**Background**
We make floor-care machines that a large appliance maker sells under its own name. It wants a robot vacuum cleaner that also wipes hard floors, with a mains dock that charges it and empties its dirt. The buyers are households that don't want to handle dust every day. The customer reopens the price every year, so we must be able to change suppliers of costly bought items.

**Goals**
- Vacuum hard floors and short-pile carpet, and wipe hard floors.
- Map the home and find the way back to the dock, in the dark too. Never fall down stairs.
- Suction: 3,000 Pa in the robot, 25,000 Pa in the dock.
- Clean for 60 minutes on a charge, and be full again within 10 hours.
- Carry 200 ml of dirt and 200 ml of water.
- The dock stores 2.5 litres of dirt, and is emptied without touching dust.

**Constraints**
- 60,000 sets a year.
- Factory cost: 110 euros a set, without packing.
- The robot passes under furniture with 110 mm of clearance, turns round between chair legs 420 mm apart, and crosses thresholds 15 mm high.
- Docked, the pair is at most 550 mm deep, mains plug aside, and 450 mm high.
- Robot and dock together weigh at most 6.5 kg, for one parcel.
- Supply: 230 V, with 1,050 W for emptying. Each country's mains lead ends in an IEC 60320 C13 connector.
- Safety to IEC 60335-2-2. Children and pets are about: no finger may reach a fan, even with removable parts out.
- Indoor use, with dust, hair and spilt water. The household clears hair, changes filters and washes the dirt container without tools.

---

**What the limits leave**

Three cases size the robot: a 15 mm threshold, a 110 mm gap under furniture and a turn between chair legs. The dock is sized by its vacuum. At 25,000 Pa, a lid over a bore of 96 mm radius carries π × 0.096² × 25,000 = 720 N.

A square-fronted robot 350 mm wide would clean corners better, but turning about its centre it sweeps 2 × 175 × 1.414 = 495 mm, and the chair legs leave 420. I make it round, 352 mm over the bumper's lip. The side brushes reach 183 mm from the centre line, past the lip, and bend.

**Seeing in the dark within 110 mm**

A camera would keep the height to 82.5 mm, but needs light. A bought laser scanner in a central turret brings the height to 100 mm, which still fits. Its beam, at 84.7 mm, just clears the rim's crest at 82.5. A fixed cap on four posts guards the spinning head.

**Dirt leaves through the tail**

A container lifted out of the top would need a hatch in the robot's cover, so the box slides out of the rear. There its port also faces the dock. Seen from the front, water lies on the left, dirt in the middle, filter and clean air on the right. The dirt chamber is about 48 x 107 x 52 mm, or 250 ml after the latch's recess; the tank holds about 240 ml.

The battery goes ahead of the axle to balance the water: 0.395 kg × 73.5 mm = 29 kg mm, against 0.24 × 112 = 27.

A pump wets the cloth, because a wick would go on dripping in the dock. A gutter with 1 mm holes spreads the water.

**Getting over the threshold**

The belly is 11 mm off the floor, and 9 at its two screwed covers, lower than the step. The chassis therefore starts with a ramp from 19 mm down to 11, and a skid on the caster's fork leads the edge to its 11 mm radius wheel.

The drive wheels have a radius of 33 mm, so a 15 mm edge acts at a lever of √(33² − 18²) = 27.7 mm. With half of 3.3 kg on each wheel, that takes 16.2 N × 0.0277 = 0.45 N m. A 385-size brushed motor through 57.7:1 gives 0.33 N m continuously and 0.85 at its current limit, enough for a short climb. At that limit the last gear pair carries 0.85 / 0.018 = 47 N on a 4.8 mm face: 47 / (4.8 × 0.8 × 0.3) = 41 MPa with a form factor of 0.3, under acetal's yield of about 65. Tooth fatigue, and the mating wheel in weaker, moist PA6, have yet to be calculated.

Each gearcase is also the swing arm, 56.7 mm long. It drops the wheel almost 26 mm, so the tyre keeps pushing while the belly rides on the edge. The axle's bronze bush starts 1 mm from the wheel's middle plane, which keeps the overhang short.

**Roller and brushes**

The roller rides on a pivoted deck that can sink 2.6 mm or rise 6. A fixed roller would lift off in hollows. At 7.25:1 it turns at 1,310 r/min with 0.047 N m, or 2.5 N at its 19 mm radius. Each side brush has 0.05 N m, or 0.6 N at its tips. Drag on carpet has to be measured; current limits cut a jam.

The robot's fan is a bought brushless blower. Its 46 mm impeller at 27,000 r/min has a tip speed of 65 m/s, which gives about 0.6 × 1.2 × 65² = 3,000 Pa.

**A tower behind the robot**

A bagless bin would need washing and would put dust in the user's face, so the dock takes a 3-litre bag. The vacuum motor could stand behind the bag, but its 97 mm shroud would make the docked pair 580 mm deep. I stack them instead: floor duct up to 55 mm, motor in its shroud from 64 to 178, bag from 197 to 376, lid at 395.

The vacuum pulls the lid shut, so it needs no latch. A plain 2 mm floor, clamped at its edge, would see 0.75 × 0.025 × 96² / 2² = 43 MPa, about ABS's yield. Ribs 20 mm apart stiffen the chamber's floor, and ribs 22 mm apart the lid's liner; the stress left in both is still to be worked out.

A tower in 1 mm steel would weigh 0.27 m² × 7.85 = 2.1 kg, against 0.8 in 2.8 mm ABS, and would take the set past 6.5 kg. The dock's shells are flame-retardant ABS, since they enclose mains.

**Meeting the dock**

I allow the robot 4 mm of error to either side. The dock's mouth is 52 mm wide for a 40 mm port. Two bronze leaves press on studs in the robot's tail: 3 × 1,980 / 21.1³ = 0.63 N/mm over 3 mm, nearly 2 N. Cheeks beside them centre the robot and take its thrust.

**What 110 euros decides**

Brushless wheel motors would last longer. The cost aim rules them out: wheels and roller share one standard size of brushed motor, which many makers supply. Nineteen gears come from nine moulds, because wheel and brush drives share a cluster. The charger gives 0.75 A, so a 19 W supply is enough. A three-hour charge would need about twice that.

**Making 60,000 sets**

At 45 s a shot, 60,000 pieces take 750 hours, so one cavity serves each large shell. Injection moulding asks for walls of about 2 mm, draft of 0.5 to 1 degree and few slides. Gears alternate between acetal and PA6, except the first pair of each brush drive, which is all acetal. The roller's core and the dock's riser have constant sections and are sawn from extrusions. Axles are cold-headed, the contact leaves stamped, foam seals die-cut.

Scanner, fans, pump, battery pack, filter, bag, switches and mains inlet are bought.

**Leads that move, plugs that differ**

Wheel leads leave near the arm's pivot, so they mostly twist. The roller's lead has a loop for the deck. Silicone hose runs from a socket in the box's bay to the pump, and on to the mop. On the robot's main board, plugs with unlike pins differ in series or pin count. If the dock's three mains plugs were alike, a swap could leave the vacuum motor running, and marking the leads wouldn't stop it. So the motor's plug has three pins, the inlet's four and the supply's five, with leads on the outer two only: a plug in the wrong place closes no circuit.

**Building and opening it**

Wheel arms, brush drives, fan and pump go into the chassis from above, then main board and scanner. The finished top is lowered on and held by six screws from below. Battery, roller, brushes and mop follow from underneath. In the dock, the tower is held 170 mm up while its leads are plugged in, then lowered and screwed down.

The roller's guard, the mop plate, box, filter and bag come out by hand. The battery is behind two screws.

**Check against the brief**

- Furniture gap: met, 100 mm high. Chair legs: met by the rigid body, 352 mm. In a turn the brush tips reach 224 mm from the centre, so they touch the legs and bend.
- Threshold: torque suffices, but from rest the edge asks for a friction of 27.7 / 18 = 1.5, more than plain rubber gives. The tread's blocks must hook onto it, or the wheels must grow; grip and the ride over the belly are to be tested.
- Docked size: met, 483 mm deep (490 with a brush tuft forward) and 395 high.
- Mass: met by estimate as drawn, 5.8 kg. The changes that this list calls for may add 0.7 at most.
- Dirt, water and bag: volumes met, about 250 ml, 240 ml and 3 litres. At 2.5 litres the dirt stands level with the hole in the bag's card, and would spill from an open one. The bag is therefore bought with a shutter, which not every bag has: its tab first pulls 39 mm of closed slide over the 34 mm hole, then lifts the bag. Emptying without touching dust is met on paper; whether fine dust escapes is to be tested.
- Robot's suction, 3,000 Pa: not shown. The fan's rating only equals it, before losses; these must be measured, and a stronger fan chosen to cover them.
- Dock's suction, 25,000 Pa: missed on paper and to be tested, as is the chamber under vacuum. The sum used for the robot's fan gives only 0.6 × 1.2 × 159² = 18,000 Pa for a 76 mm impeller at 40,000 r/min. At that vacuum the inlet air is a quarter thinner, so the tip speed must rise to as much as √(25,000 / 0.54) = 215 m/s: a faster or larger vacuum motor, rated for 25,000 Pa by its maker, perhaps with a wider shroud and tower.
- Supply: met with the present vacuum motor, 230 V and 1,050 W; the stronger one's draw is to be checked.
- Running time: 5.2 Ah / 3.6 A = 87 minutes, met on paper. Charging: 6.9 hours plus the final taper, to be tested.
- Mapping, docking and stairs: to be tested, but stairs are missed in reverse. Four drop sensors look down, none of them at the rear. The lift switches act only after 1 s, because the arms also swing out briefly on a step. The robot docks backwards, so it could back off a stair: two more drop sensors must look down at the tail's corners, beside the box, where fan, pump or mop plate may have to give way.
- Vacuuming and wiping: both provided, but the cloth doesn't lift. The mop plate must come off before carpet.
- Mains lead: met, with a C14 inlet.
- Safety: fixed guards with 4 mm slots cover both fans and stop the 5.6 mm child's test finger; approval is to be tested.
- Service without tools: met for roller, box, bag and the filters before the fans. Foam in the robot's exhaust would sit behind screws, so there is none: the air has already passed the pleated cartridge, and the fan has no brushes to shed dust. Missed for the felt in the dock's exhaust, which sits behind screws. The side brushes also need a screwdriver to come off, and the caster stays on, so its hair is cut away in place. The brushes must snap on and the caster pull out, by catches still to be worked out that hold in use and let go by hand. The felt must sit behind a hand-opened hatch that bares no live part and lets no finger reach a fan. For that it must move from the motor to the rear wall, on a duct that keeps brush dust off the boards.
- Spilt water: not shown. Its ways past the robot's turret and buttons and the dock's lid to the boards must be traced and drained, then tested.
- Cost: not costed. Shared brushed motors and gears, and the small supply, serve it. A priced parts list must come before release.
- Change of suppliers: open for scanner, fans and battery pack. Second makers whose parts fit the same mounts must be found.

Weak spots still open: the turret has no bump switch, so the robot can wedge itself under a low edge; its cap must work one. At 4 mm off centre, the far charging contact only just touches until a cheek steers the robot in; the leaves need more travel. Brush wear in the wheel motors is to be tested.

**Stairs at its back, too little pull in the dock**

The model that follows doesn't have the rear drop sensors, the stronger robot fan and vacuum motor, the snap-on brushes, the pull-out caster, the turret's switch, the contact leaves' longer travel, the drains for spilt water or the hatch for the dock's felt yet. All hold up its release, the drop sensors first, since people could be hurt.

design.py (build123d, millimetres) builds the pieces and their assembly, and ends with product, the parts list, where each made piece names the folder of its shop programs. Its other words: bodies: what moves as one, the first standing still; joins: how the copies of a body hold; joints: a tree, each at 0 in the pose drawn; stops: copies that meet at the end of a range; couples: gears, screws, belts and cables; followers: pushed along until they touch; springs: their two ends; cables: drawn only; order: each copy with the way it comes from, and how far; show: about six seconds of the product at work; bends: pressed aside as the other moves; limbs: a latch, tab or flap that bends as part of its piece; yearly: how many are made in a year; spec: the ratings, loads, sizes and flows of such a product; drives: what moves each axis. Part 1 of 4:

FILE: design.py
"""Laser robot vacuum with its self-emptying station.

The robot stands at the origin and faces -y; "left" and "right" are as seen from its front. The station stands behind it.
"""

import math

from build123d import *


SIDES = (1, -1)  # right, left
WALL = 2
DRAFT = 1
DEEP_DRAFT = 0.5  # on tall walls
PLAY = 0.3  # between mouldings that move
LEAD_IN = 0.3
BOSS = {2.2: 5, 2.9: 6.4}  # thread-forming screws: boss, pilot and clearance diameters
PILOT = {2.2: 1.7, 2.9: 2.3}
CLEAR = {2.2: 2.5, 2.9: 3.3}
SUNK = {2.2: 3.8, 2.9: 5.5}  # countersunk heads, ISO 7050
PC_EASE = 0.2  # wider pilots in polycarbonate
RIB = 1.5

# Robot skin
SKIN_R, SKIN_Z = 173.6, 19  # foot of the side wall
WAIST_R, WAIST_Z = 171, 64  # seam under the rim
CREST_Z = 82.5
LEDGE_R = 160.5
DECK_Z = 75.5  # top of the housing, under the lid
SHELF_R, SHELF_Z = 146.5, 73  # step on which the bumper slides
LID_R, LID_Z = 153.5, 78
REAR_WALL_Z = 22
BUMPER_END_Y, BUMPER_GAP, BUMPER_TRAVEL, BUMPER_TOP = 4.2, 4.8, 4, DECK_Z - 0.25  # struck at a flank, it yaws until that end closes the gap
LIP_R, LIP_Z = 176, 33
LIP_SCREW_R, LIP_SCREW_ANGLES = 169, (-70, -42, 0, 42, 70)
NOSE_R = LIP_SCREW_R - 2.45 - BUMPER_TRAVEL
WINDOW_X, WINDOW_Z = 146, (35.5, 60.5)
WINDOW_BACK = 80  # its edges draw from here toward the front
MULLION_XS = (-102, -35, 0, 35, 102)
EYE_Y, EYE_Z, EYE_W, EYE_H = -33, 46, 24, 20  # wall sensor's window
VENT_Y, VENT_ZS = (58, 88), (38, 44, 50, 56, 62)
SOUND_YS, SOUND_ZS = (32, 36, 40, 44), (45, 52)
TURRET_R, TURRET_Z, TURRET_SKIRT_Z = 39, 100, 87
TURRET_POST_ANGLES, TURRET_POST_W = (-130, -50, 50, 130), 8
TURRET_SILL_Z = 81.5  # foot of the scanner's four windows
TURRET_HEM_Z, TURRET_LEG_W = 73, 14
DISC_R, DISC_T = 36.5, 0.5
COLLAR_R, COLLAR_Z = 43, 80
TRIM_T = 1  # flanges of collar and bezel
POWER_Y, POWER_D = -119, 26
HOME_Y, HOME_D = -87, 22

# Chassis
BELLY_Z = 11
FLOOR_Z = BELLY_Z + WALL
RIM_Z = 24
WELL_X, WELL_Y, ROOF_Z = 102, (-35, 57), 54  # roller well, outside
PACK_L, PACK_W, PACK_Y = 135, 38, -73.5  # eight 18650 cells, 4S2P
PACK_Z, PACK_PAD_X, PACK_SOCKET_X = 12.5, 58, 60
BAY_X, BAY_Z = 72.4, 71.4
TOWER_Z = 60
TOWERS = [(s * x, y) for s in SIDES for x, y in ((92, -80), (150, 18), (120, 102))]
DOOR_SCREWS = [(s * 77, -82) for s in SIDES]
COVER_SCREWS = [(s * 60, -44) for s in SIDES]
LID_SCREWS = [(s * x, y) for s in SIDES for x, y in ((72, -112), (126, 68))]
STUD_ANGLE, STUD_Z, STUD_D, STUD_L = 28, 32, 3, 7  # charging studs, from the rear
TERMINAL_T, TERMINAL_L = 0.5, 12  # their ring terminals
RECEIVER_X, RECEIVER_Y, RECEIVER_Z, RECEIVER_D = 86, 143, 60, 5  # homing receivers in the rear wall
LOOM_XS = (74, 97)  # the leads from the rear run between these ribs
TROUGH_X, TROUGH_Y, TROUGH_Z = 85, (-131, -102.5), 69.2  # bumper springs
TAB_T = 3.4
SPRUE, SPRUE_D = (0, 51), 4  # drilled out of the top housing, under the lid
SPEAKER_ANGLE, SPEAKER_R, SPEAKER_Z = 103, 160, 48

# Boards and sensors
BOARD_T = 1.6
MAIN_L, MAIN_W, MAIN_Y, MAIN_Z = 124, 80, -86, 59
MAIN_HOLES = [(s * x, y) for s in SIDES for x, y in ((44, 26), (44, -2), (14, -34))]
PLUG_X, PLUG_Y, PLUG_H = 57, 35, 8  # keyed plugs stand round the main board's edge; JST, mated
PLUG_PITCH = {"ZH": 1.5, "PH": 2, "EH": 2.5, "XH": 2.5, "VH": 3.96}  # JST series
SIDE_ENTRY = {"right wheel": 7, "left wheel": 7, "studs": 7, "battery": 9.5, "fan": 9.5, "roller": 9.5}  # thick leads leave level; pins this far from the edge
MAIN_PLUGS = {  # (x, y, turn); -y, so turned, points off the board
    **{f"{hand} {name}": (s * (MAIN_L / 2 - SIDE_ENTRY.get(f"{hand} {name}", MAIN_L / 2 - PLUG_X)), y, s * 90) for hand, s in (("right", 1), ("left", -1))
       for name, y in (("wheel", 31), ("lift switch", 20.5), ("side drop", 11), ("brush", 1.5), ("bump switch", -23.5), ("front drop", -33))},
    "battery": (MAIN_L / 2 - SIDE_ENTRY["battery"], -11, 90), "wall sensor": (-PLUG_X, -8.5, -90), "strip": (-34, -PLUG_Y, 0),
    **{name: (x, MAIN_W / 2 - SIDE_ENTRY.get(name, MAIN_W / 2 - PLUG_Y), 180) for name, x in (
        ("pump", -45), ("scanner", -34), ("studs", -23), ("left receiver", -12.5), ("keys", -1), ("right receiver", 10.5), ("roller", 20), ("fan", 32), ("speaker", 45))}}
MAIN_SERIES = {  # plugs with unlike pins differ in series or in pin count, so that no lead fits where it does harm
    **dict.fromkeys(MAIN_PLUGS, "PH"), **dict.fromkeys(("battery", "fan", "roller"), "XH"), "studs": "EH",
    **dict.fromkeys(("right lift switch", "left lift switch", "right bump switch", "left bump switch", "speaker", "scanner", "keys", "wall sensor"), "ZH")}
KEY_PLUG, STRIP_PLUG_ANGLE = (12, 21, 180), -8
KEY_L, KEY_W, KEY_Y, KEY_Z = 38, 50, (POWER_Y + HOME_Y) / 2, 68
KEY_HOLES = [(s * 14, 0) for s in SIDES]
TACT_H, TACT_TRAVEL = 5, 0.25
BUTTON_FOOT = DECK_Z - PLAY - 1.2  # underside of a button's flange
SENSOR_L, SENSOR_W, DROP_Z = 32, 11, 25
SENSOR_HOLES = [(s * 12.5, 0) for s in SIDES]
SHADE_L, SHADE_W, SHADE_T, DIVIDER_Z = 10, 7, 1.2, 17  # the tube through which a drop sensor looks, and the wall between its two eyes
DROP_PLACES = [Location((s * x, y, 0), s * turn) for s in SIDES for x, y, turn in ((42, -144, 16), (150, -30, 90))]
STRIP_R, STRIP_W, STRIP_ANGLE, STRIP_Z = 156, 12, 54, 46
STRIP_SCREW_ANGLES, STRIP_EYE_ANGLES = (-41, -17, 17, 41), (-49, -25, 0, 25, 49)
RANGER_ANGLE, RANGER_R, RANGER_Z = -79, 154.5, 56
SCANNER_Z, SCANNER_EAR_R, SCANNER_EAR_Z = 56, 44, 58
# An SS-5GL switches with its lever 8.0 to 9.6 from the line of its holes; here the lever is pressed flat, to 7.8.
SWITCH_T, SWITCH_PITCH, SWITCH_HINGE, SWITCH_LIFT, SWITCH_PRESSED = 6.4, 9.5, (-8.6, 7.6), 12.5, 7.8
FINGER_X, FINGER_Y, FINGER_W, FINGER_T = 119, -99, 6, 3  # the bumper's fingers, far out on its flanks
BUMP_SWITCH = (FINGER_X - 7, FINGER_Y + BUMPER_TRAVEL + SWITCH_PRESSED, 66.8)

# Gear trains: (module, driving teeth, driven teeth) for each stage
WHEEL_TRAIN = ((0.5, 12, 48), (0.6, 13, 50), (0.8, 12, 45))
BRUSH_TRAIN = ((0.5, 12, 48), (0.5, 12, 48), (0.6, 13, 39))
ROLLER_TRAIN = ((0.5, 12, 60), (0.8, 20, 29))
SHIFT, BACKLASH = 0.3, 0.14
GEAR_W, GEAR_L, GEAR_Z = 4, 9.6, 2.35  # face of the large wheel, length of a cluster, its place over the case's back
PIN_D, PIN_L, PIN_Z = 2, 14, 0.6
PIN_SEAT = PIN_D - 0.03
CASE_H = 12.3
MOTOR_D, MOTOR_L, MOTOR_SHAFT, MOTOR_SCREW, MOTOR_TABS = 27.7, 37.8, 2.3, 8, 5  # size 385
TERMINALS = 2 / 3  # of a can motor's diameter apart


def shafts(train):
    """How far each shaft of a train lies from its motor."""
    return [sum(m * (a + b) / 2 for m, a, b in train[:k]) for k in range(len(train) + 1)]


def ratio(train):
    return math.prod(b / a for _, a, b in train)


def sin(angle):
    return math.sin(math.radians(angle))


def cos(angle):
    return math.cos(math.radians(angle))


def ahead(r, angle):
    """The point at r from the robot's centre, so many degrees to the right of its front."""
    return r * sin(angle), -r * cos(angle)


def skin_r(z):
    return SKIN_R + (WAIST_R - SKIN_R) * (z - SKIN_Z) / (WAIST_Z - SKIN_Z)


# Wheel modules
WHEEL_X, WHEEL_R, WHEEL_W, HUB_R, TREAD_BLOCKS = 115, 33, 16, 28, 24
ARM_X, ARM_L, ARM_TILT, ARM_DROP = 124, shafts(WHEEL_TRAIN)[-1], 7, 28
PIVOT_Y, PIVOT_Z = -ARM_L * cos(ARM_TILT), WHEEL_R + ARM_L * sin(ARM_TILT)
SLEEVE_R, SLEEVE_L, STUB_R, CAM_R = 16, 30, 4, 21
CAM_Y = PIVOT_Y - 1  # face of the arm's fin at the full drop
LIFT_SWITCH = (90.6, CAM_Y - SWITCH_PRESSED, 20)
ARM_END_R = 21.4
ARM_EARS = [(20, 19.5), (20, -19.5), (ARM_L + 23, 0)]
HORN_L, HORN_R = 24, 3.5
POD_X, POD_Y, POD_Z = (102.8, 143.3), (-75.5, 37.5), (18, 70.5)  # wheel housing, outside
POD_EARS, POD_EAR_T = [(122, 42), (148, -5), (112, -80)], 3
POD_EAR_TURNS, POD_EAR_R, GUSSET_H = (90, 0, -90), 5, 14  # each ear points away from its wall, between two gussets
ANCHOR_Y, ANCHOR_BAR = 6, 2.4  # the spring's rear hook drops over a bar
SPRING_X, SPRING_Z = ARM_X + CASE_H + WALL / 2, PIVOT_Z + HORN_L * cos(ARM_DROP / 2)
SPRING_Y = PIVOT_Y - HORN_L * sin(ARM_DROP / 2) + HORN_R
AXLE_D, BUSH_D, BUSH_L = 5, 9, 8
BUSH_SEAT = BUSH_D - 0.08
CASTER_Y, CASTER_R, CASTER_TRAIL, CASTER_WELL_R, CASTER_WELL_Z = -130, 11, 7, 22.5, 32
STEM_TOP, FORK_X = 42, 9.5

# Side brushes
BRUSH_X, BRUSH_Y, BRUSH_R = 100, -100, 83
BRUSH_ARMS, BRUSH_TURN = 3, 12
TUFT_W, TUFT_T, TUFT_ROOT, TUFT_Z, TUFT_DROOP = 4, 2, 11, 6.7, 4.5
HUB_Z, SQUARE_Z = 4, 5.6  # undersides of the hub and of the spindle's square
BRUSH_LINE, BRUSH_L, BRUSH_CASE_R, BRUSH_CASE_H = 22, shafts(BRUSH_TRAIN)[-1], 15.1, 17.5
BRUSH_EARS = [(-19.5, 0), (BRUSH_L + 18.5, 0)]
BRUSH_MOTOR_D, BRUSH_MOTOR_L, BRUSH_MOTOR_SHAFT, BRUSH_MOTOR_TABS = 32, 19.5, 2, 3  # size 500

# Roller deck
ROLLER_Y, ROLLER_R, CORE_R, ROLLER_X = 23, 19, 10, (-83, 80)
HOOD_R, HOOD_X, HOOD_FOOT = 21, (-92, 81), -11
DECK_PIVOT, DECK_ARMS = (-50, -3), (-60, 25)  # from the roller's axis
DECK_DROP, DECK_FLOAT = 3, 7  # it rides on the floor, and can sink 2.6 or rise 6 mm
STOP_SCREWS = [(x + s * 5.5, -15) for x, s in zip(DECK_ARMS, SIDES)]  # hold the bottom cover where the deck's arms land on it
SKID_Z = 1.5  # the guard's skids keep the bristles from being pressed in further
SLOT_W, SLOT_NECK, SLOT_R, CORE_HEX, CORE_END = 4.6, 2.6, (7.2, 8.6), 10, 1.5  # T-slots, bore and end flange of the roller's core
HOOD_LUGS = [(18.8, 16.5), (25, -3)]
GUARD_HOOKS, GUARD_CATCH = (-72, 35), 3
ROLLER_LINE, ROLLER_L = 19, shafts(ROLLER_TRAIN)[-1]
ROLLER_EARS = [(2, 15.5), (2, -15.5), (ROLLER_L + 16.5, 0)]
CAP_W = 13
AIR_W, AIR_H, INLET_Z, PORT_Z = 40, 18, 29, 33
SWEEP_R = 80  # the outlet ends on this radius about the pivot, and slides on the throat

# Box, fan and mop
BOX_X, BOX_Y, BOX_Z = 72, (59, 170), (15.3, 69.5)
TANK_X, FILTER_X, FILTER_Y = -22, (28, 42), (62, 152)
FILTER_SEAL_T, FILTER_SEAL_X = 4, 44.55  # foam, and the face that it presses on
FILL = (-46, 110)
SPIGOT_X, SPIGOT_Z = -46, 61
LATCH_Y, LATCH_Z, LATCH_RISE, LATCH_T = 124, 64.5, 3.4, 2.1
LATCH_CATCH_Y, LATCH_PAD_Z, LATCH_SWING = 150, 57, 6.5  # a finger presses its pad down, and pulls the box out by the pad's lip
HATCH_X, HATCH_Y, HATCH_SEAT, HATCH_CATCH, HATCH_HOOK = (-17, 22), (68, 109), 0.8, 9, 10  # opening over the dust chamber
FLAP_STUDS, FLAP_STUD_D = [(s * 12, PORT_Z + 13) for s in SIDES], 2.5
INLET_STUDS, INLET_FLAP_T = [(s * 12, INLET_Z + 18) for s in SIDES], 0.8
PORT_RIM_X = 29.5  # with the station's mouth, it lets the robot dock 4 mm off centre
BARB_D, SOCKET_L, CONNECTOR_L = 3, 12, 6  # for silicone hose 2.5 x 4
FAN_X, FAN_Y, FAN_Z, FAN_R, FAN_W, FAN_INLET_D = 75, 105, 43, 28, 24, 28
FAN_EARS, FAN_EAR_Z = [(106, FAN_Y + s * 19) for s in SIDES], 27
DUCT_X, DUCT_Y, DUCT_Z, DUCT_EAR = (75.5, 140), (58, 76), 60, (132, 52.5)
PUMP, PUMP_EAR, PUMP_Z = (-98, 98), 23, 21
DRIP, GUTTER_W = (-84, 63.6), 4
MOP_R, MOP_Y, MOP_T, MOP_HOOK, MOP_CATCH = 150, 60, 4, (116, 84), 20
MOP_SQUEEZE = 0.8
TAPES, TAPE_T = [(60, 85), (-60, 85), (0, 128)], 0.8

# Station, about its own axis
STATION_Y = 197
TOWER_R, SEAM_Z, RIM_TOP, TOP_Z, SKIRT_Z = 110, 179, 388, 395, 2
SHELL = 2.8
RECESS_Y, RECESS_Z, RECESS_R = -13, (16, 118), 4
PLINTH_R = 174.5  # hollow of the plinth, which takes the robot's tail with 1 mm to spare
PANEL_X, PANEL_Y = 106.5, -20
BEACON_X, BEACON_Y, BEACON_Z = 66, -26, 84
LAMP_Z, LAMP_D, NOTCH_W, NOTCH_H, DISH_R, DISH_DEPTH = 139, 3.2, 36, 5, 97, 1.5
# Inside of the station
BASE_Z = 4
BASE_SCREWS = [(s * x, y) for s in SIDES for x, y in ((88, -24), (58, 81))]
FEET = [(s * x, y) for s in SIDES for x, y in ((92, -36), (42, 86))]
CHANNEL_X, CHANNEL_Y, CHANNEL_Z = (-92, 36), (-4, 38), 55
CHANNEL_SCREWS = [(-96.5, 12), (40.5, 12), (-60, 42.5), (0, 42.5)]
MOUTH_W, MOUTH_H, MOUTH_Z, MOUTH_LAND = 52, 28, 35.5, (9.5, 5)
PANEL_HOOKS, PANEL_CATCH_Y = (-60, 60), -7.5
BEACONS = [(s * 30, 101) for s in SIDES]
LEAF_X, LEAF_Y, LEAF_T, LEAF_W, LEAF_HOLE_X = 58, -28, 0.3, 8, 41.5
GUIDE_X, GUIDE_H, GUIDE_R, BACKSTOP_R = (76, 89), 16, 174, 176  # blocks behind the leaves; radii about the docked robot's centre
MAINS_Y, MAINS_Z = 98, 27
RISER, RISER_D, RISER_TOP = (-69, 17), 38, 312
CHAMBER_R, CHAMBER_Z, FLANGE_Z = 96, 182, 383
LEG_Z, SHELF_LEGS, BASE_LEGS = 128, [(s * 38, -78) for s in SIDES], [(-42, 70), (82, 2)]
TURBINE, SHROUD_R, SHROUD_Z = (26, 40), 48.5, (64, 174)
SHROUD_EARS = [(54 * cos(a), 54 * sin(a)) for a in (117, 237, 357)]
EAR_T = 3
BAG_X, BAG_Y, BAG_Z, COLLAR_HOLE_Z, CARD_W = (-37.5, 84), 74, (197, 376), 331, 72
CARD_SEAL_T, CARD_GAP = 3, 2
BAG_SENSOR = (20, -45, 192)
FOAM_T, GRILLE_HOOK = 6, 4.6
GUARD_SLOT, GUARD_SLOT_RS, GUARD_SPOKES = 4, (10.5, 16, 21.5), 6  # fixed guard over the impeller; the 5.6 mm child's finger of IEC 61032 stays out
EXHAUST_FILTER_T, MOTOR_LEAD = 8, (36.7, 4)
SUPPLY, SUPPLY_L, SUPPLY_W = (-44, -40), 70, 40
SUPPLY_HOLES = [(s * 31, t * 16) for s in SIDES for t in SIDES]
CONTROL, CONTROL_L, CONTROL_W, SHELF_BOARD_Z = (38, -40), 84, 50, 128
CONTROL_HOLES = [(s * 38, t * 21) for s in SIDES for t in SIDES]
CONTROL_PLUGS = {"mains": (30, 7, 90), "motor": (30, -7, 0), "supply mains": (14, 12, 90), "supply": (-37, 8, 90), "contacts": (-37, -8, 90),
                 "right beacon": (-27, 20, 0), "left beacon": (-17, 20, 0), "bag sensor": (-27.5, -20, 0), "lamp": (-17.5, -20, 0)}
CONTROL_SERIES = {  # no lead of the 5 V side fits a 19 V plug, and the lamp, which has no resistor of its own, fits no beacon's
    **dict.fromkeys(CONTROL_PLUGS, "PH"), **dict.fromkeys(("mains", "motor", "supply mains"), "VH"), "supply": "EH", "contacts": "EH", "lamp": "ZH"}
HINGE_Y, HINGE_Z, LID_SWING = 103.5, 385, 100
HINGE_PITCH, LUG_W, KNUCKLE_W = 9, 4.6, 3.8  # five lugs on the chamber, and four knuckles of the lid between them
LUG_XS, KNUCKLE_XS = [k * HINGE_PITCH for k in range(-2, 3)], [(k + 0.5) * HINGE_PITCH for k in range(-2, 2)]
HINGE_END, LUG_BORE = LUG_XS[-1] + LUG_W / 2, 2.99
LINER_SCREWS, LINER_SEAT = [(80 * cos(a), 80 * sin(a)) for a in (45, 135, 225, 315)], 381


def tower_r(z):
    """The station's shells draw away from their seam, up and down."""
    return TOWER_R - abs(z - SEAM_Z) * math.tan(math.radians(DEEP_DRAFT))


# ---------------------------------------------------------------- sketches and features

ALONG_X = Plane.YZ  # sketch (y, z), depth x
ALONG_Y = Plane.XZ  # sketch (x, z), depth -y
FAR = 400


def poly(*corners):
    """A polygon; a third number rounds that corner."""
    face = Face(Wire.make_polygon([(c[0], c[1], 0) for c in corners]))
    for c in corners:
        if len(c) > 2 and c[2]:
            face = face.fillet_2d(c[2], [face.vertices().sort_by_distance((c[0], c[1], 0))[0]])
    return face if face.normal_at().Z > 0 else -face


def rect(x0, x1, y0, y1, r=0):
    return poly((x0, y0, r), (x1, y0, r), (x1, y1, r), (x0, y1, r))


def pane(w, h, x=0, y=0, r=0):
    return rect(x - w / 2, x + w / 2, y - h / 2, y + h / 2, r)


def disc(d, x=0, y=0):
    return Face(Wire.make_circle(d / 2, Plane((x, y, 0))))


def ring(outer, inner, x=0, y=0):
    return Face(disc(outer, x, y).outer_wire(), [disc(inner, x, y).outer_wire()])


def hexagon(flats):
    return poly(*[(flats / 2 / cos(30) * cos(a), flats / 2 / cos(30) * sin(a)) for a in range(0, 360, 60)])


def link(a, ra, b, rb):
    """Two circles and their outer tangents."""
    line, spread = math.degrees(math.atan2(b[1] - a[1], b[0] - a[0])), math.degrees(math.acos((ra - rb) / math.dist(a, b)))
    on = lambda c, r, turn: Vector(c[0] + r * cos(line + turn), c[1] + r * sin(line + turn))
    return Face(Wire([Edge.make_line(on(a, ra, -spread), on(b, rb, -spread)), Edge.make_three_point_arc(on(b, rb, -spread), on(b, rb, 0), on(b, rb, spread)),
                      Edge.make_line(on(b, rb, spread), on(a, ra, spread)), Edge.make_three_point_arc(on(a, ra, spread), on(a, ra, 180), on(a, ra, -spread))]))


def arch(x, z, r, foot):
    """A slot with a round top about (x, z) that opens down to foot, with draft."""
    return link((x, z), r, (x, foot - r), r + (z - foot + r) * sin(DRAFT))


def teeth(module, count, shift):
    """Involute spur teeth, 20 degrees, the first on +x."""
    pitch = module * count / 2
    base, tip, root = pitch * cos(20), pitch + module * (1 + shift), pitch - module * (1.25 - shift)
    involute = lambda r: math.tan(a := math.acos(base / r)) - a
    half = lambda r: math.degrees((module * (math.pi / 2 + 2 * shift * math.tan(math.radians(20))) - BACKLASH / 2) / (2 * pitch) + involute(pitch) - involute(max(r, base)))
    at = lambda r, k, side: Vector(r * cos(a := 360 * k / count + side * half(r)), r * sin(a))
    low = base if base > root + 0.05 else root
    edges = []
    for k in range(count):
        for side in SIDES:
            edges.append(Edge.make_three_point_arc(*(at(r, k, side) for r in (low, (low + tip) / 2, tip))))
            if low > root:
                edges.append(Edge.make_line(at(root, k, side), at(low, k, side)))
        edges += [Edge.make_line(at(tip, k, -1), at(tip, k, 1)), Edge.make_line(at(root, k, 1), at(root, k + 1, -1))]
    face = Face(Wire(edges))
    return face if face.normal_at().Z > 0 else -face


def prism(sketch, z0, z1, draft=DRAFT, on=Plane.XY):
    """The sketch at z0, drawn to z1 and narrowing by the draft."""
    solid = Solid.extrude(sketch.moved(Location((0, 0, z0))), Vector(0, 0, z1 - z0))
    if draft:
        walls = [f for f in solid.faces() if abs(f.normal_at().Z) < 0.5]
        solid = solid.draft(walls, Plane((0, 0, z0), z_dir=(0, 0, z1 - z0)), draft)
    return solid.moved(on.location)


def barrel(sketch, z0, middle, z1, draft=DRAFT):
    """The sketch at middle, narrowing both ways."""
    return prism(sketch, middle, z0, draft).fuse(prism(sketch, middle, z1, draft))


def turned(*corners):
    """A profile of (r, z) corners, revolved about z. The seam lies toward +y."""
    return Solid.revolve(poly(*corners).moved(Plane.YZ.location), 360, Axis.Z)


def block(x0, x1, y0, y1, z0, z1):
    return prism(rect(x0, x1, y0, y1), z0, z1, 0)


def each(sketches):
    return sketches if isinstance(sketches, list) else [sketches]


def pad(sketches, z0, z1, draft=DRAFT, on=Plane.XY):
    add([prism(s, z0, z1, draft, on) for s in each(sketches)])


def pocket(sketches, z0, z1, draft=DRAFT, on=Plane.XY):
    add([prism(s, z0, z1, draft, on) for s in each(sketches)], mode=Mode.SUBTRACT)


def remove(solids):
    add(solids, mode=Mode.SUBTRACT)


def keep(solid):
    add(solid, mode=Mode.INTERSECT)


def holes(points, d, z0, z1, on=Plane.XY):
    pocket([disc(d, *p) for p in points], z0, z1, 0, on)


def bosses(points, screw, root, top, depth, on=Plane.XY, ease=0.0):
    """Screw bosses from root to top, with pilot holes and their lead-in."""
    down = math.copysign(1, root - top)
    pad([disc(BOSS[screw], *p) for p in points], top, root, -DEEP_DRAFT, on)
    pilots(points, screw, top, top + down * depth, on, ease)


def bores(points, d, mouth, floor, draft=0, on=Plane.XY):
    """Holes with a lead-in chamfer at the mouth."""
    pocket([disc(d, *p) for p in points], mouth, floor, draft, on)
    pocket([disc(d + 2 * LEAD_IN, *p) for p in points], mouth, mouth + math.copysign(LEAD_IN, floor - mouth), 45, on)


def pilots(points, screw, mouth, floor, on=Plane.XY, ease=0.0):
    bores(points, PILOT[screw] + ease, mouth, floor, 0.6, on)


def countersinks(points, screw, face, back):
    """Clearance holes whose screws end flush with the underside."""
    holes(points, CLEAR[screw], face, back)
    pocket([disc(SUNK[screw], *p) for p in points], face, face + (SUNK[screw] - CLEAR[screw]) / 2, 45)


def grid(xs, ys):
    """Crossing ribs, to be trimmed."""
    return [pane(RIB, FAR, x) for x in xs] + [pane(FAR, RIB, 0, y) for y in ys]


def mirrored(points, side):
    return [(side * x, y) for x, y in points]


def spot(place, x, y=0):
    """Where a point of a placed piece lies in plan."""
    p = (place * Location((x, y, 0))).position
    return p.X, p.Y


def shifted(points, by):
    return [(x + by[0], y + by[1]) for x, y in points]


def sheet(sketch, thickness):
    """A piece that is cut from sheet, or a bare board."""
    with BuildPart() as part:
        pad(sketch, 0, thickness, 0)
    return part.part


def pierced(sketch, *openings):
    return Face(sketch.outer_wire(), [o.outer_wire() for o in openings])


# ---------------------------------------------------------------- frames of the sub-assemblies

def arm_frame(side):
    """x from the motor to the axle, z toward +x of the robot, on the back of the gearcase."""
    return Location((side * ARM_X, PIVOT_Y, PIVOT_Z)) * ALONG_X.location * Location((0, 0, 0), -ARM_TILT)


def outward(side):
    """The arm's frame, turned over on the left so that z points away from the robot."""
    return arm_frame(side) * Location((0, 0, 0), (0 if side > 0 else 180, 0, 0))


def brush_frame(side):
    """x from the motor to the spindle, on the chassis floor."""
    return Location((side * BRUSH_X, BRUSH_Y, FLOOR_Z), 90 - side * (90 - BRUSH_LINE)) * Location((-BRUSH_L, 0, 0))


DECK = Location((0, ROLLER_Y, ROLLER_R))
ROLLER_CASE = DECK * Location((HOOD_X[1], 0, 0)) * ALONG_X.location * Location((0, 0, 0), -ROLLER_LINE) * Location((-ROLLER_L, 0, 0))
STATION = Location((0, STATION_Y, 0))


# ---------------------------------------------------------------- robot: skin

def skin(inset=0.0):
    """All that lies within the robot's side wall."""
    return turned((0, 0), (skin_r(0) - inset, 0), (skin_r(CREST_Z) - inset, CREST_Z), (0, CREST_Z))


def rim_corners(inner_r, top):
    """The rounded rim, from the waist outside over the crest to the ledge, and back underneath."""
    return [(WAIST_R, WAIST_Z), (170.2, 76, 12), (168.2, CREST_Z, 2.2), (164.4, CREST_Z, 2), (LEDGE_R, top, 1), (inner_r, top), (inner_r, top - WALL),
            (161.6, top - WALL), (165.6, 80.4), (166.9, 80.4), (168.2, 75.6), (WAIST_R - WALL, WAIST_Z)]


def front_half(end=BUMPER_END_Y):
    return block(-FAR, FAR, -FAR, end, 0, FAR)


def window_cut(gap=0.0):
    return prism(rect(-WINDOW_X + gap, WINDOW_X - gap, WINDOW_Z[0] + gap, WINDOW_Z[1] - gap, 3), WINDOW_BACK, 200, -0.6, ALONG_Y)


def eye_cut(gap=0.0):
    return prism(pane(EYE_W - 2 * gap, EYE_H - 2 * gap, EYE_Y, EYE_Z, 8), -150, -200, 0, ALONG_X)


def stud_plane(side):
    """On the wall under a charging stud, z outward."""
    x, y = ahead(1, 180 - side * STUD_ANGLE)
    return Plane((skin_r(STUD_Z) * x, skin_r(STUD_Z) * y, STUD_Z), x_dir=(-y, x, 0), z_dir=(x, y, skin_r(0) - skin_r(1)))


def side_openings():
    """Exhaust slots and speaker holes, as (y, z)."""
    return [rect(*VENT_Y, z - 1.3, z + 1.3, 1.2) for z in VENT_ZS] + [disc(1.8, y, z) for y in SOUND_YS for z in SOUND_ZS]


def switch_pegs(x, y):
    return [(x + s * SWITCH_PITCH / 2, y) for s in SIDES]


def bumper_room():
    return prism(rect(-FAR, FAR, -FAR, BUMPER_END_Y + BUMPER_GAP), REAR_WALL_Z - 1, CREST_Z + 1, -DEEP_DRAFT)


def top_housing_moulding():
    under, split = DECK_Z - WALL, BUMPER_END_Y + BUMPER_GAP
    with BuildPart() as part:
        add(turned((skin_r(REAR_WALL_Z), REAR_WALL_Z), *rim_corners(SHELF_R - WALL, DECK_Z), (skin_r(REAR_WALL_Z) - WALL, REAR_WALL_Z)))
        add(prism(ring(2 * LEDGE_R - 1, 2 * (SHELF_R - WALL)), SHELF_Z - WALL, under, 0) & front_half(split + 2.4))
        remove(bumper_room() - turned((0, SHELF_Z - WALL), (LEDGE_R - 0.5, SHELF_Z - WALL), (LEDGE_R - 0.5, SHELF_Z), (SHELF_R, SHELF_Z), (SHELF_R, DECK_Z), (0, DECK_Z)))
        pad(ring(2 * SHELF_R - WALL, 2 * TURRET_R + 1.2), under, DECK_Z, 0)
        pocket(rect(-BAY_X - 0.2, BAY_X + 0.2, 150, FAR), REAR_WALL_Z - 1, BAY_Z, DEEP_DRAFT)  # mouth of the bay
        pocket(side_openings(), 140, 180, 0, ALONG_X)
        for side in SIDES:
            x, y, z = BUMP_SWITCH
            pad([disc(4.4, *p) for p in switch_pegs(side * x, y)], under + 0.5, z + SWITCH_T / 2)
            pad([disc(2.2, *p) for p in switch_pegs(side * x, y)], under, z - SWITCH_T / 2, 0)
            pocket(rect(*sorted((side * (FINGER_X - FINGER_W / 2 - 1.2), side * FAR)), -FAR, FINGER_Y + BUMPER_GAP), SHELF_Z - WALL, SHELF_Z, 0)  # way for the bumper's finger
            x = side * TROUGH_X  # a trough guides the bumper's tab and holds its spring
            pad(rect(x - 5.3, x + 5.3, TROUGH_Y[0] - 1.8, TROUGH_Y[1] + 1.8), SHELF_Z, TROUGH_Z - 5)
            pad(rect(x - 5.3, x + 5.3, -FAR, TROUGH_Y[1] + 1.8) & disc(2 * SHELF_R - WALL), under + 0.5, SHELF_Z, 0)
            pocket(rect(x - 3.5, x + 3.5, *TROUGH_Y), TROUGH_Z - 3.2, DECK_Z, -DRAFT)
        pad(rect(-3, 3, BUMPER_TRAVEL + 2 - LID_R, 1 - SHELF_R), SHELF_Z, DECK_Z, 0)  # stops the bumper at the nose
        pad(rect(-12, 12, LATCH_CATCH_Y, LATCH_CATCH_Y + WALL), under, BAY_Z, 0)  # catch for the box's latch
        bosses(TOWERS, 2.9, under + 0.5, TOWER_Z, 13)
        hangers = [ahead(STRIP_R, a) for a in STRIP_SCREW_ANGLES]
        bosses(hangers, 2.2, SHELF_Z - 1, STRIP_Z + BOARD_T, 7)
        pocket([disc(2.6, *p) for p in hangers], SHELF_Z, STRIP_Z + 10.5, DEEP_DRAFT)
        bosses([ahead(RANGER_R, RANGER_ANGLE)], 2.2, SHELF_Z - 1, RANGER_Z, 15)
        bosses(shifted(KEY_HOLES, (0, KEY_Y)), 2.2, under + 0.5, KEY_Z, 6.2)
        keys = lambda grow: [disc(POWER_D + grow, 0, POWER_Y), disc(HOME_D + grow, 0, HOME_Y)]
        pad(keys(4), under, under - 1.5, 0)  # ledges that catch a trodden button
        pocket(keys(0.6), DECK_Z, BUTTON_FOOT - 0.6, 0)
        pocket(keys(-3), under, under - 1.5, 0)
        pad([disc(9.4, *p) for p in LID_SCREWS], under, 69.2)  # cups for the lid's bosses
        pocket([disc(5.8, *p) for p in LID_SCREWS], DECK_Z, 71)
        holes(LID_SCREWS, CLEAR[2.2], 69, 72)
    return part.part


def make_top_housing():
    with BuildPart() as part:
        add(top_housing_moulding())
        holes([SPRUE], SPRUE_D, DECK_Z, DECK_Z - WALL)
        for side in SIDES:
            holes([(0, 0)], STUD_D, 1, -4, stud_plane(side))
            holes([(side * RECEIVER_X, RECEIVER_Z)], RECEIVER_D, -RECEIVER_Y + 1, -RECEIVER_Y - 9, ALONG_Y)
    return part.part


def make_top_lid():
    openings = [(2 * COLLAR_R, 0), (POWER_D, POWER_Y), (HOME_D, HOME_Y)]
    with BuildPart() as part:
        add(turned((0, DECK_Z), (LID_R, DECK_Z), (LID_R - 0.1, LID_Z, 1), (0, LID_Z)))
        pocket([disc(d * 1.008, 0, y) for d, y in openings], DECK_Z, LID_Z, 0)
        pocket([disc(d + 4.8, 0, y) for d, y in openings] + [rect(-2.2, 2.2, POWER_Y, HOME_Y)], DECK_Z, DECK_Z + TRIM_T, 0)  # rebates for collar and bezel
        bosses(LID_SCREWS, 2.2, DECK_Z, 71, 5.5)
    return part.part


def make_bumper_band():
    foot, inner = SKIN_Z + WALL, lambda z: skin_r(z) - WALL
    with BuildPart() as part:
        add(turned((inner(foot), foot), (skin_r(foot), foot), (WAIST_R + 0.02, WAIST_Z - 0.3), (WAIST_R - 0.3, WAIST_Z), (WAIST_R - 1.05, WAIST_Z), (WAIST_R - 1.15, WAIST_Z + 1.5), (inner(WAIST_Z + 1.5), WAIST_Z + 1.5)))
        keep(prism(rect(-FAR, FAR, -FAR, BUMPER_END_Y), foot, CREST_Z, DEEP_DRAFT))
        add([(block(x - 1, x + 1, -FAR, 0, foot, WAIST_Z) & skin(1)) - skin(WALL + 3) for x in MULLION_XS])  # ribs and ledges on which the window bears
        add([(block(-WINDOW_X, WINDOW_X, -FAR, 0, z - 1.5, z + 1.5) & skin(1)) - skin(WALL + 1.4) for z in WINDOW_Z])
        remove([window_cut() - skin(WALL), eye_cut()])
        pad([link(ahead(LIP_SCREW_R, a), 2.4, ahead(LIP_SCREW_R + 1, a), 2.4) for a in LIP_SCREW_ANGLES], foot, foot + 7, -DEEP_DRAFT)
        pilots([ahead(LIP_SCREW_R, a) for a in LIP_SCREW_ANGLES], 2.2, foot, foot + 5.5)
    return part.part


def make_bumper_rim():
    with BuildPart() as part:
        add(turned(*rim_corners(LID_R - 2, BUMPER_TOP)))
        pocket(disc(2 * WAIST_R - 2), WAIST_Z, WAIST_Z + 1.5, 3)  # step for the band's lip
        keep(prism(rect(-FAR, FAR, -FAR, BUMPER_END_Y - 0.3), WAIST_Z, CREST_Z + 1, DEEP_DRAFT))
        pad([rect(s * TROUGH_X - 3.3, s * TROUGH_X + 3.3, TROUGH_Y[0], TROUGH_Y[0] + TAB_T) for s in SIDES], TROUGH_Z - 2.9, BUMPER_TOP - 1, -DEEP_DRAFT)
        pad([pane(FINGER_W, FINGER_T, s * FINGER_X, FINGER_Y - FINGER_T / 2) for s in SIDES], BUMP_SWITCH[2] - 2.3, BUMPER_TOP - 1, -DEEP_DRAFT)  # they work the bump switches
    return part.part


def make_bumper_lip():
    top = SKIN_Z + WALL
    with BuildPart() as part:
        add(turned((166.5, SKIN_Z), (LIP_R - 1.6, SKIN_Z), (LIP_R - 0.12, SKIN_Z + 1.5), (LIP_R, LIP_Z - 0.8), (LIP_R - 0.8, LIP_Z), (SKIN_R + 0.1, LIP_Z), (SKIN_R - 0.05, top), (166.5, top)))
        keep(prism(rect(-FAR, FAR, -FAR, BUMPER_END_Y - 2), LIP_Z, SKIN_Z - 1))
        countersinks([ahead(LIP_SCREW_R, a) for a in LIP_SCREW_ANGLES], 2.2, SKIN_Z, top)
    return part.part


def make_bumper_window():
    with BuildPart() as part:
        add(skin())
        remove(skin(WALL - 0.03))
        keep(window_cut(0.05))
    return part.part


def make_side_window():
    with BuildPart() as part:
        add(skin(1.2))
        remove(skin(2.8))
        keep(eye_cut(0.05))
    return part.part


def coil(outer, wire, length):
    with BuildPart() as part:
        pad(ring(outer, outer - 2 * wire), 0, length, 0)
    return part.part


BUMPER_SPRING = dict(outer=6, wire=0.4, length=TROUGH_Y[1] - TROUGH_Y[0] - TAB_T)
WHEEL_SPRING = dict(outer=6, wire=0.8, length=ANCHOR_Y - SPRING_Y)


def make_bumper_spring():
    return coil(**BUMPER_SPRING)


def make_wheel_spring():
    return coil(**WHEEL_SPRING)


def turret_wall(inset=0.0):
    """The cone of the cap's wall, from the top of its windows down to its feet."""
    return prism(disc(2 * (TURRET_R - inset)), TURRET_SKIRT_Z, SCANNER_EAR_Z + WALL, -DRAFT)


def turret_windows():
    """Front, right, rear and left, between the posts."""
    post, spread = TURRET_POST_ANGLES[2], math.degrees(TURRET_POST_W / 2 / TURRET_R)
    halves = [TURRET_R * sin(angle - spread) for angle in (post, 90 - post) * 2]
    return [prism(rect(-half, half, TURRET_SILL_Z, TURRET_SKIRT_Z - 0.2, 1.5), TURRET_R / 2, 2 * TURRET_R, -0.6, ALONG_Y).rotate(Axis.Z, 90 * k) for k, half in enumerate(halves)]


def make_turret_cap():
    foot = SCANNER_EAR_Z + WALL
    with BuildPart() as part:
        add(turned((0, TURRET_Z - DISC_T), (DISC_R + 0.15, TURRET_Z - DISC_T), (DISC_R + 0.15, TURRET_Z), (TURRET_R - 0.2, TURRET_Z, 1.6), (TURRET_R, TURRET_SKIRT_Z),
                   (TURRET_R - 2.4, TURRET_SKIRT_Z), (TURRET_R - 2.6, TURRET_Z - 2.5), (0, TURRET_Z - 2.5)))
        wall = turret_wall() - turret_wall(2.4)
        add(wall & block(-FAR, FAR, -FAR, FAR, TURRET_HEM_Z, FAR))
        for angle in TURRET_POST_ANGLES:  # legs and feet
            add(wall & prism(rect(-TURRET_LEG_W / 2, TURRET_LEG_W / 2, -FAR, 0), TURRET_HEM_Z, foot, DRAFT).rotate(Axis.Z, angle))
            pad(link(ahead(TURRET_R + 2.6, angle), 4.2, ahead(SCANNER_EAR_R, angle), 3.6), foot, foot + WALL, 0)
        remove(turret_windows())
        holes([ahead(SCANNER_EAR_R, a) for a in TURRET_POST_ANGLES], CLEAR[2.9], foot, foot + WALL)
    return part.part


def make_turret_disc():
    return sheet(disc(2 * DISC_R), DISC_T)


def make_turret_collar():
    with BuildPart() as part:
        add(turned((TURRET_R + 1.2, DECK_Z), (COLLAR_R + 2, DECK_Z), (COLLAR_R + 2, DECK_Z + TRIM_T), (COLLAR_R, DECK_Z + TRIM_T), (COLLAR_R - 0.06, COLLAR_Z, 1), (TURRET_R + 1.4, COLLAR_Z, 1)))
    return part.part


def make_button_bezel():
    with BuildPart() as part:
        pad([disc(POWER_D + 4, 0, POWER_Y), disc(HOME_D + 4, 0, HOME_Y)], DECK_Z, DECK_Z + TRIM_T, 0)
        pad(rect(-2, 2, POWER_Y, HOME_Y), DECK_Z, DECK_Z + TRIM_T, 0)
        pad([disc(POWER_D, 0, POWER_Y), disc(HOME_D, 0, HOME_Y)], DECK_Z, LID_Z + 0.2, 0)
        pocket([disc(POWER_D - 2.4, 0, POWER_Y), disc(HOME_D - 2.4, 0, HOME_Y)], DECK_Z, LID_Z + 0.2, 0)
    return part.part


def button(bezel):
    """It rests on its switch, with play under the bezel."""
    r, foot, top = bezel / 2 - 1.4, BUTTON_FOOT - KEY_Z - TACT_H, LID_Z + 0.2 - KEY_Z - TACT_H
    with BuildPart() as part:
        add(turned((0, 0), (1.5, 0), (1.6, top - 1.6), (r - 1.4, top - 1.6), (r - 1.3, foot), (r + 1.3, foot), (r + 1.3, foot + 1.2), (r, foot + 1.2), (r - 0.05, top, 0.5), (0, top)))
    return part.part


def make_power_button():
    return button(POWER_D)


def make_home_button():
    return button(HOME_D)


STUD_THREAD, STUD_PITCH = (-STUD_L, -2.2), 0.5  # M3; its neck is knurled
STUD_HEAD_H = 1.5
STUD_PROFILE = [(0, -STUD_L), (1.2, -STUD_L), (STUD_D / 2, 0.4 - STUD_L), (STUD_D / 2, -1.7), (1.515, -1.6), (1.515, 0), (4, 0), (4, STUD_HEAD_H, 0.5), (0, STUD_HEAD_H)]


def headed(profile):
    with BuildPart() as part:
        add(turned(*profile))
    return part.part


def make_charging_stud():
    return headed(STUD_PROFILE)


# ---------------------------------------------------------------- robot: chassis and underside

def throat_outline(grow=0.0):
    return pane(AIR_W + 2 * grow, AIR_H + 2 * grow, 0, INLET_Z, 1 + grow)

def deck_bearing_xs():
    """Middles of the two ribs that carry the deck's trunnions."""
    return DECK_ARMS[0] - 2.7, DECK_ARMS[1] + 2.7


def bay_limit():
    return turned((0, BELLY_Z), (171, BELLY_Z), (171.2, RIM_Z), (167.9, SHELF_Z), (0, SHELF_Z))


def make_chassis():
    step = BUMPER_END_Y + BUMPER_GAP + 0.6
    pack = lambda grow: pane(PACK_L + 2 + 2 * grow, PACK_W + 1.4 + 2 * grow, 0, PACK_Y, 1 + grow)
    pivot_y, pivot_z = ROLLER_Y + DECK_PIVOT[0], ROLLER_R + DECK_PIVOT[1]
    with BuildPart() as part:
        add(turned((0, BELLY_Z), (157, BELLY_Z), (161.9, SKIN_Z), (162, RIM_Z), (0, RIM_Z)))  # its ramp takes a step over from the lip
        add(turned((0, BELLY_Z), (160, BELLY_Z), (171.1, 21), (171.2, RIM_Z), (0, RIM_Z)) & prism(rect(-FAR, FAR, step, FAR), RIM_Z, BELLY_Z))
        remove(turned((0, FLOOR_Z), (155.9, FLOOR_Z), (159.9, SKIN_Z + 0.6), (160, RIM_Z), (0, RIM_Z)))
        remove(turned((0, FLOOR_Z), (159.2, FLOOR_Z), (169.1, 21.9), (169.2, RIM_Z), (0, RIM_Z)) & prism(rect(-FAR, FAR, step + WALL, FAR), RIM_Z, FLOOR_Z))
        pad(rect(-1.5, 1.5, -NOSE_R, -160.5), RIM_Z, SKIN_Z)  # takes the bumper's blow at the nose
        # bay for the box
        add(prism(rect(-BAY_X - 2.5, BAY_X + 2.5, WELL_Y[1] - 2.3, FAR), BELLY_Z, SHELF_Z, DEEP_DRAFT) & bay_limit())
        pocket(rect(-BAY_X, BAY_X, WELL_Y[1], FAR), FLOOR_Z, SHELF_Z, -DEEP_DRAFT)
        pocket(link((FAN_Y, FAN_Z), 21, (FAN_Y, 90), 22), 70, 80, 0, ALONG_X)
        pad(poly((-BAY_X - 1, 70), (-BOX_X - 0.1, 74), (-BOX_X - 0.1, 136), (-BAY_X - 1, 140)), FLOOR_Z, FLOOR_Z + 3, 0)  # rail that holds the box against the fan's gasket
        # wells for roller, pack and caster
        pad(rect(-WELL_X, WELL_X, *WELL_Y, 3), FLOOR_Z, ROOF_Z, DEEP_DRAFT)
        pad(pack(WALL), FLOOR_Z, ROOF_Z, DEEP_DRAFT)
        pad(disc(2 * CASTER_WELL_R + 2 * WALL, 0, CASTER_Y), FLOOR_Z, CASTER_WELL_Z + WALL)
        pad(disc(8.4, 0, CASTER_Y), CASTER_WELL_Z, STEM_TOP)
        for side in SIDES:  # curbs and saddles for the wheel modules
            xs = lambda a, b: sorted((side * a, side * b))
            pad(rect(*xs(WELL_X - 1, POD_X[1]), *POD_Y, 4), FLOOR_Z - 1, POD_Z[0])
            pocket(rect(*xs(POD_X[0] + WALL, POD_X[1] - WALL), POD_Y[0] + WALL, POD_Y[1] - WALL, 2), POD_Z[0], FLOOR_Z)
            pocket(rect(*xs(ARM_X, POD_X[1] + 0.1), POD_Y[0] - 0.1, PIVOT_Y, 4), POD_Z[0], RIM_Z, -DRAFT)
            pocket(rect(*xs(POD_X[0] + WALL + 0.2, POD_X[1] - WALL - 0.2), -59, POD_Y[1] - WALL - 0.2, 2), FLOOR_Z, BELLY_Z, 0)
            inner = prism(rect(*xs(POD_X[0] + 0.1, POD_X[0] + WALL), PIVOT_Y - 15.8, PIVOT_Y + 15.8), POD_Z[0], PIVOT_Z - 8)
            inner -= prism(disc(2 * SLEEVE_R + 0.1, PIVOT_Y, PIVOT_Z), -FAR, FAR, 0, ALONG_X)
            inner -= prism(rect(-FAR, FAR, CAM_Y, PIVOT_Y + CAM_R * sin(ARM_DROP) + 1.8), POD_Z[0], PIVOT_Z, -DEEP_DRAFT)
            outer = prism(rect(*xs(POD_X[1] - WALL, POD_X[1] - 0.1), PIVOT_Y - STUB_R, PIVOT_Y + STUB_R), POD_Z[0], PIVOT_Z - 3, DEEP_DRAFT)
            outer -= prism(disc(2 * STUB_R + 0.3, PIVOT_Y, PIVOT_Z), -FAR, FAR, 0, ALONG_X)
            add([*inner.solids(), *outer.solids()])
            bosses(mirrored(POD_EARS, side), 2.9, FLOOR_Z - 1, POD_Z[0], POD_Z[0] - BELLY_Z)
            x, y, z = LIFT_SWITCH
            pad([disc(4.4, *p) for p in switch_pegs(side * x, y)], FLOOR_Z, z - SWITCH_T / 2)
            pad([disc(2.2, *p) for p in switch_pegs(side * x, y)], FLOOR_Z, z + SWITCH_T / 2, 0)
            bosses([spot(brush_frame(side), *p) for p in BRUSH_EARS], 2.9, FLOOR_Z, FLOOR_Z + BRUSH_CASE_H - WALL, 15)
        pocket(rect(WALL - WELL_X, WELL_X - WALL, WELL_Y[0] + WALL, WELL_Y[1] - WALL, 1), BELLY_Z, ROOF_Z - WALL, DEEP_DRAFT)
        pocket(pack(0), BELLY_Z, ROOF_Z - WALL, DEEP_DRAFT)
        pad([pane(RIB, 16, x, PACK_Y) for x in (-PACK_PAD_X, 0)], ROOF_Z - 1, PACK_Z + PACK_W, 0)
        pocket(disc(2 * CASTER_WELL_R, 0, CASTER_Y), BELLY_Z, CASTER_WELL_Z)
        bores([(0, CASTER_Y)], 4.2, STEM_TOP, CASTER_WELL_Z)
        pad([rect(x - 1.2, x + 1.2, WELL_Y[0] + 1, pivot_y + 5.5) for x in deck_bearing_xs()], ROOF_Z - 1, BELLY_Z, DEEP_DRAFT)
        pocket(arch(pivot_y, pivot_z, 2.7, BELLY_Z), DECK_ARMS[0] - 5, DECK_ARMS[1] + 5, 0, ALONG_X)
        lifted = pivot_z - DECK_PIVOT[0] * sin(DECK_FLOAT) - DECK_PIVOT[1] * cos(DECK_FLOAT) + HOOD_R + WALL
        pad(pane(1.6, 16, -40, ROLLER_Y), ROOF_Z - 1, lifted)  # the deck's upper stop
        pocket([throat_outline(WALL), disc(9, SPIGOT_X, SPIGOT_Z)], -WELL_Y[1] + 3, -WELL_Y[1] - 1, 0, ALONG_Y)
        # towers and bosses
        pad([disc(10.8, *p) for p in TOWERS], FLOOR_Z - 1, TOWER_Z, DEEP_DRAFT)
        pocket([disc(7.4, *p) for p in TOWERS], BELLY_Z, TOWER_Z - WALL, DEEP_DRAFT)
        holes(TOWERS, CLEAR[2.9], TOWER_Z - WALL, TOWER_Z)
        main = shifted(MAIN_HOLES, (0, MAIN_Y))
        tall = [p for p in main if p[1] < PACK_Y - PACK_W]
        bosses([p for p in main if p not in tall], 2.2, ROOF_Z, MAIN_Z, 6)
        bosses(tall, 2.2, CASTER_WELL_Z + 1, MAIN_Z, 6)
        pocket([disc(2.8, *p) for p in tall], CASTER_WELL_Z, MAIN_Z - 7.5, DEEP_DRAFT)
        bosses([ahead(SCANNER_EAR_R, a) for a in TURRET_POST_ANGLES], 2.9, ROOF_Z, SCANNER_EAR_Z, 6)
        bosses([spot(place, *p) for place in DROP_PLACES for p in SENSOR_HOLES], 2.2, FLOOR_Z - 1, DROP_Z, 11)
        pad([pane(SHADE_L + 2 * SHADE_T, SHADE_W + 2 * SHADE_T, r=1.5).moved(place) for place in DROP_PLACES], DROP_Z - PLAY, FLOOR_Z - 1, -DEEP_DRAFT)
        pocket([pane(SHADE_L, SHADE_W, r=0.5).moved(place) for place in DROP_PLACES], DROP_Z - PLAY, BELLY_Z, -DEEP_DRAFT)
        pad([pane(SHADE_T, SHADE_W + SHADE_T).moved(place) for place in DROP_PLACES], DROP_Z - PLAY, DIVIDER_Z, DEEP_DRAFT)
        pad([pane(RIB, 16, s * x) for s in SIDES for x in LOOM_XS], ROOF_Z, ROOF_Z + 16, DEEP_DRAFT)
        tray = turned((0, FLOOR_Z - 1), (159.6, FLOOR_Z - 1), (170, 21.4), (170, FAN_EAR_Z), (0, FAN_EAR_Z))
        add([prism(disc(BOSS[2.9], *p), FAN_EAR_Z, BELLY_Z, -DEEP_DRAFT) & tray for p in FAN_EARS])
        pilots(FAN_EARS, 2.9, FAN_EAR_Z, FAN_EAR_Z - 8.4)
        bosses([DUCT_EAR] + [(PUMP[0], PUMP[1] + s * PUMP_EAR) for s in SIDES], 2.9, FLOOR_Z, PUMP_Z, 8.4)
        pad([disc(BOSS[2.9], *p) for p in DOOR_SCREWS + COVER_SCREWS], FLOOR_Z, FLOOR_Z + 7.5)
        pad([disc(BOSS[2.9], *p) for p in STOP_SCREWS], BELLY_Z, ROOF_Z - 1, -DEEP_DRAFT)
        pocket([disc(4, *p) for p in STOP_SCREWS], ROOF_Z, FLOOR_Z + 8, DEEP_DRAFT)
        pilots(DOOR_SCREWS + COVER_SCREWS + STOP_SCREWS, 2.9, BELLY_Z, FLOOR_Z + 6.2)
        with Locations(Location((0, 0, 0), SPEAKER_ANGLE)):
            pad(pane(16, 2.4, 0, -SPEAKER_R + 0.9), FLOOR_Z - 1, SPEAKER_Z + 10, DEEP_DRAFT)
        # ways for spindles, water, mop clips and leads
        holes([(s * BRUSH_X, BRUSH_Y) for s in SIDES], 10.8, BELLY_Z, FLOOR_Z)
        pad(disc(BARB_D + 0.3, *DRIP), FLOOR_Z, FLOOR_Z + 8, 1.5)
        holes([DRIP], 1.2, BELLY_Z, FLOOR_Z + 8)
        pocket([pane(3, 8.6, s * (MOP_HOOK[0] - 0.7), MOP_HOOK[1]) for s in SIDES], BELLY_Z, FLOOR_Z, 0)
        pad([pane(WALL, 10, s * (MOP_HOOK[0] + 1.8), MOP_HOOK[1]) for s in SIDES], FLOOR_Z, MOP_CATCH)
        pocket([pane(10, 8, 46, -26, 2), pane(7, 15, PACK_SOCKET_X, PACK_Y)], ROOF_Z - WALL, ROOF_Z, 0)
    return part.part


def make_bottom_cover():
    pivot_y = ROLLER_Y + DECK_PIVOT[0]
    with BuildPart() as part:
        pad(rect(-76, 76, -50, -10, 4), BELLY_Z, BELLY_Z - WALL, 0)
        pad([pane(2, 5, x, pivot_y) for x in deck_bearing_xs()], BELLY_Z, ROLLER_R + DECK_PIVOT[1] - 2.7, 0)  # saddles under the deck's trunnions
        countersinks(COVER_SCREWS + STOP_SCREWS, 2.9, BELLY_Z - WALL, BELLY_Z)
    return part.part


def make_battery_door():
    with BuildPart() as part:
        pad(rect(-82, 82, -96, -51, 8), BELLY_Z, BELLY_Z - WALL, 0)
        pad([pane(PACK_L - 2, RIB, 0, PACK_Y + s * (PACK_W / 2 - 0.6)) for s in SIDES], BELLY_Z, BELLY_Z + 5)
        countersinks(DOOR_SCREWS, 2.9, BELLY_Z - WALL, BELLY_Z)
    return part.part


def make_battery_pad():
    return sheet(pane(14, 20, r=2), 2)


# ---------------------------------------------------------------- gears

def pinion(shaft):
    with BuildPart() as part:
        pad(teeth(*WHEEL_TRAIN[0][:2], SHIFT), 0, GEAR_W + 0.6, 0)
        bores([(0, 0)], shaft - 0.04, 0, GEAR_L)
    return part.part


def make_motor_pinion():
    return pinion(MOTOR_SHAFT)


def make_brush_pinion():
    return pinion(BRUSH_MOTOR_SHAFT)


def gear_wheel(stage, z0, z1, hub):
    """The driven wheel of a stage, cored to a web from its face at z0."""
    module, _, count = stage
    pad(teeth(module, count, -SHIFT), z0, z1, 0)
    pocket(ring(module * (count - 3) - 3.6, hub), z0, z1 + math.copysign(WALL, z0 - z1))


def cluster(driven, driving):
    """A large wheel with the next stage's pinion on it; it runs on a fixed pin."""
    with BuildPart() as part:
        gear_wheel(driven, 0, GEAR_W, 5)
        pad(teeth(*driving[:2], SHIFT), GEAR_W, GEAR_L, 0)
        if driving[0] * driving[1] > 12:
            pocket(ring(driving[0] * driving[1] - 5.2, 5), GEAR_L, GEAR_W)
        bores([(0, 0)], PIN_D + 0.12, GEAR_L, 0)
    return part.part


def make_first_gear():
    return cluster(*WHEEL_TRAIN[:2])


def make_second_gear():
    return cluster(*WHEEL_TRAIN[1:])


def make_brush_gear():
    return cluster(*BRUSH_TRAIN[:2])


def make_roller_gear():
    return cluster(*ROLLER_TRAIN)


def make_axle_gear():
    with BuildPart() as part:
        gear_wheel(WHEEL_TRAIN[2], 0, GEAR_W + 0.8, 8)
        pad(disc(8), GEAR_W, GEAR_L)
        bores([(0, 0)], 4, 0, GEAR_L)
    return part.part


def motor_seat(boss, screw, face=0):
    """The motor lies on the face, located by its boss and clocked by two screws."""
    bores([(0, 0)], boss + 0.1, face, WALL - face)
    holes([(0, s * MOTOR_SCREW) for s in SIDES], screw + 0.3, 0, WALL)


def pin_seats(train, mouth, floor):
    """Blind seats hold the gear pins at both ends."""
    bores([(x, 0) for x in shafts(train)[1:-1]], PIN_SEAT, mouth, floor)


def pin_caps(train):
    pad([disc(5, x, 0) for x in shafts(train)[1:-1]], CASE_H + WALL, PIN_Z + PIN_L + 1)
    pin_seats(train, CASE_H, PIN_Z + PIN_L + 0.1)


# ---------------------------------------------------------------- wheel modules

def arm_outline(inset=0.0):
    return link((0, 0), SLEEVE_R - inset, (ARM_L, 0), ARM_END_R - inset)
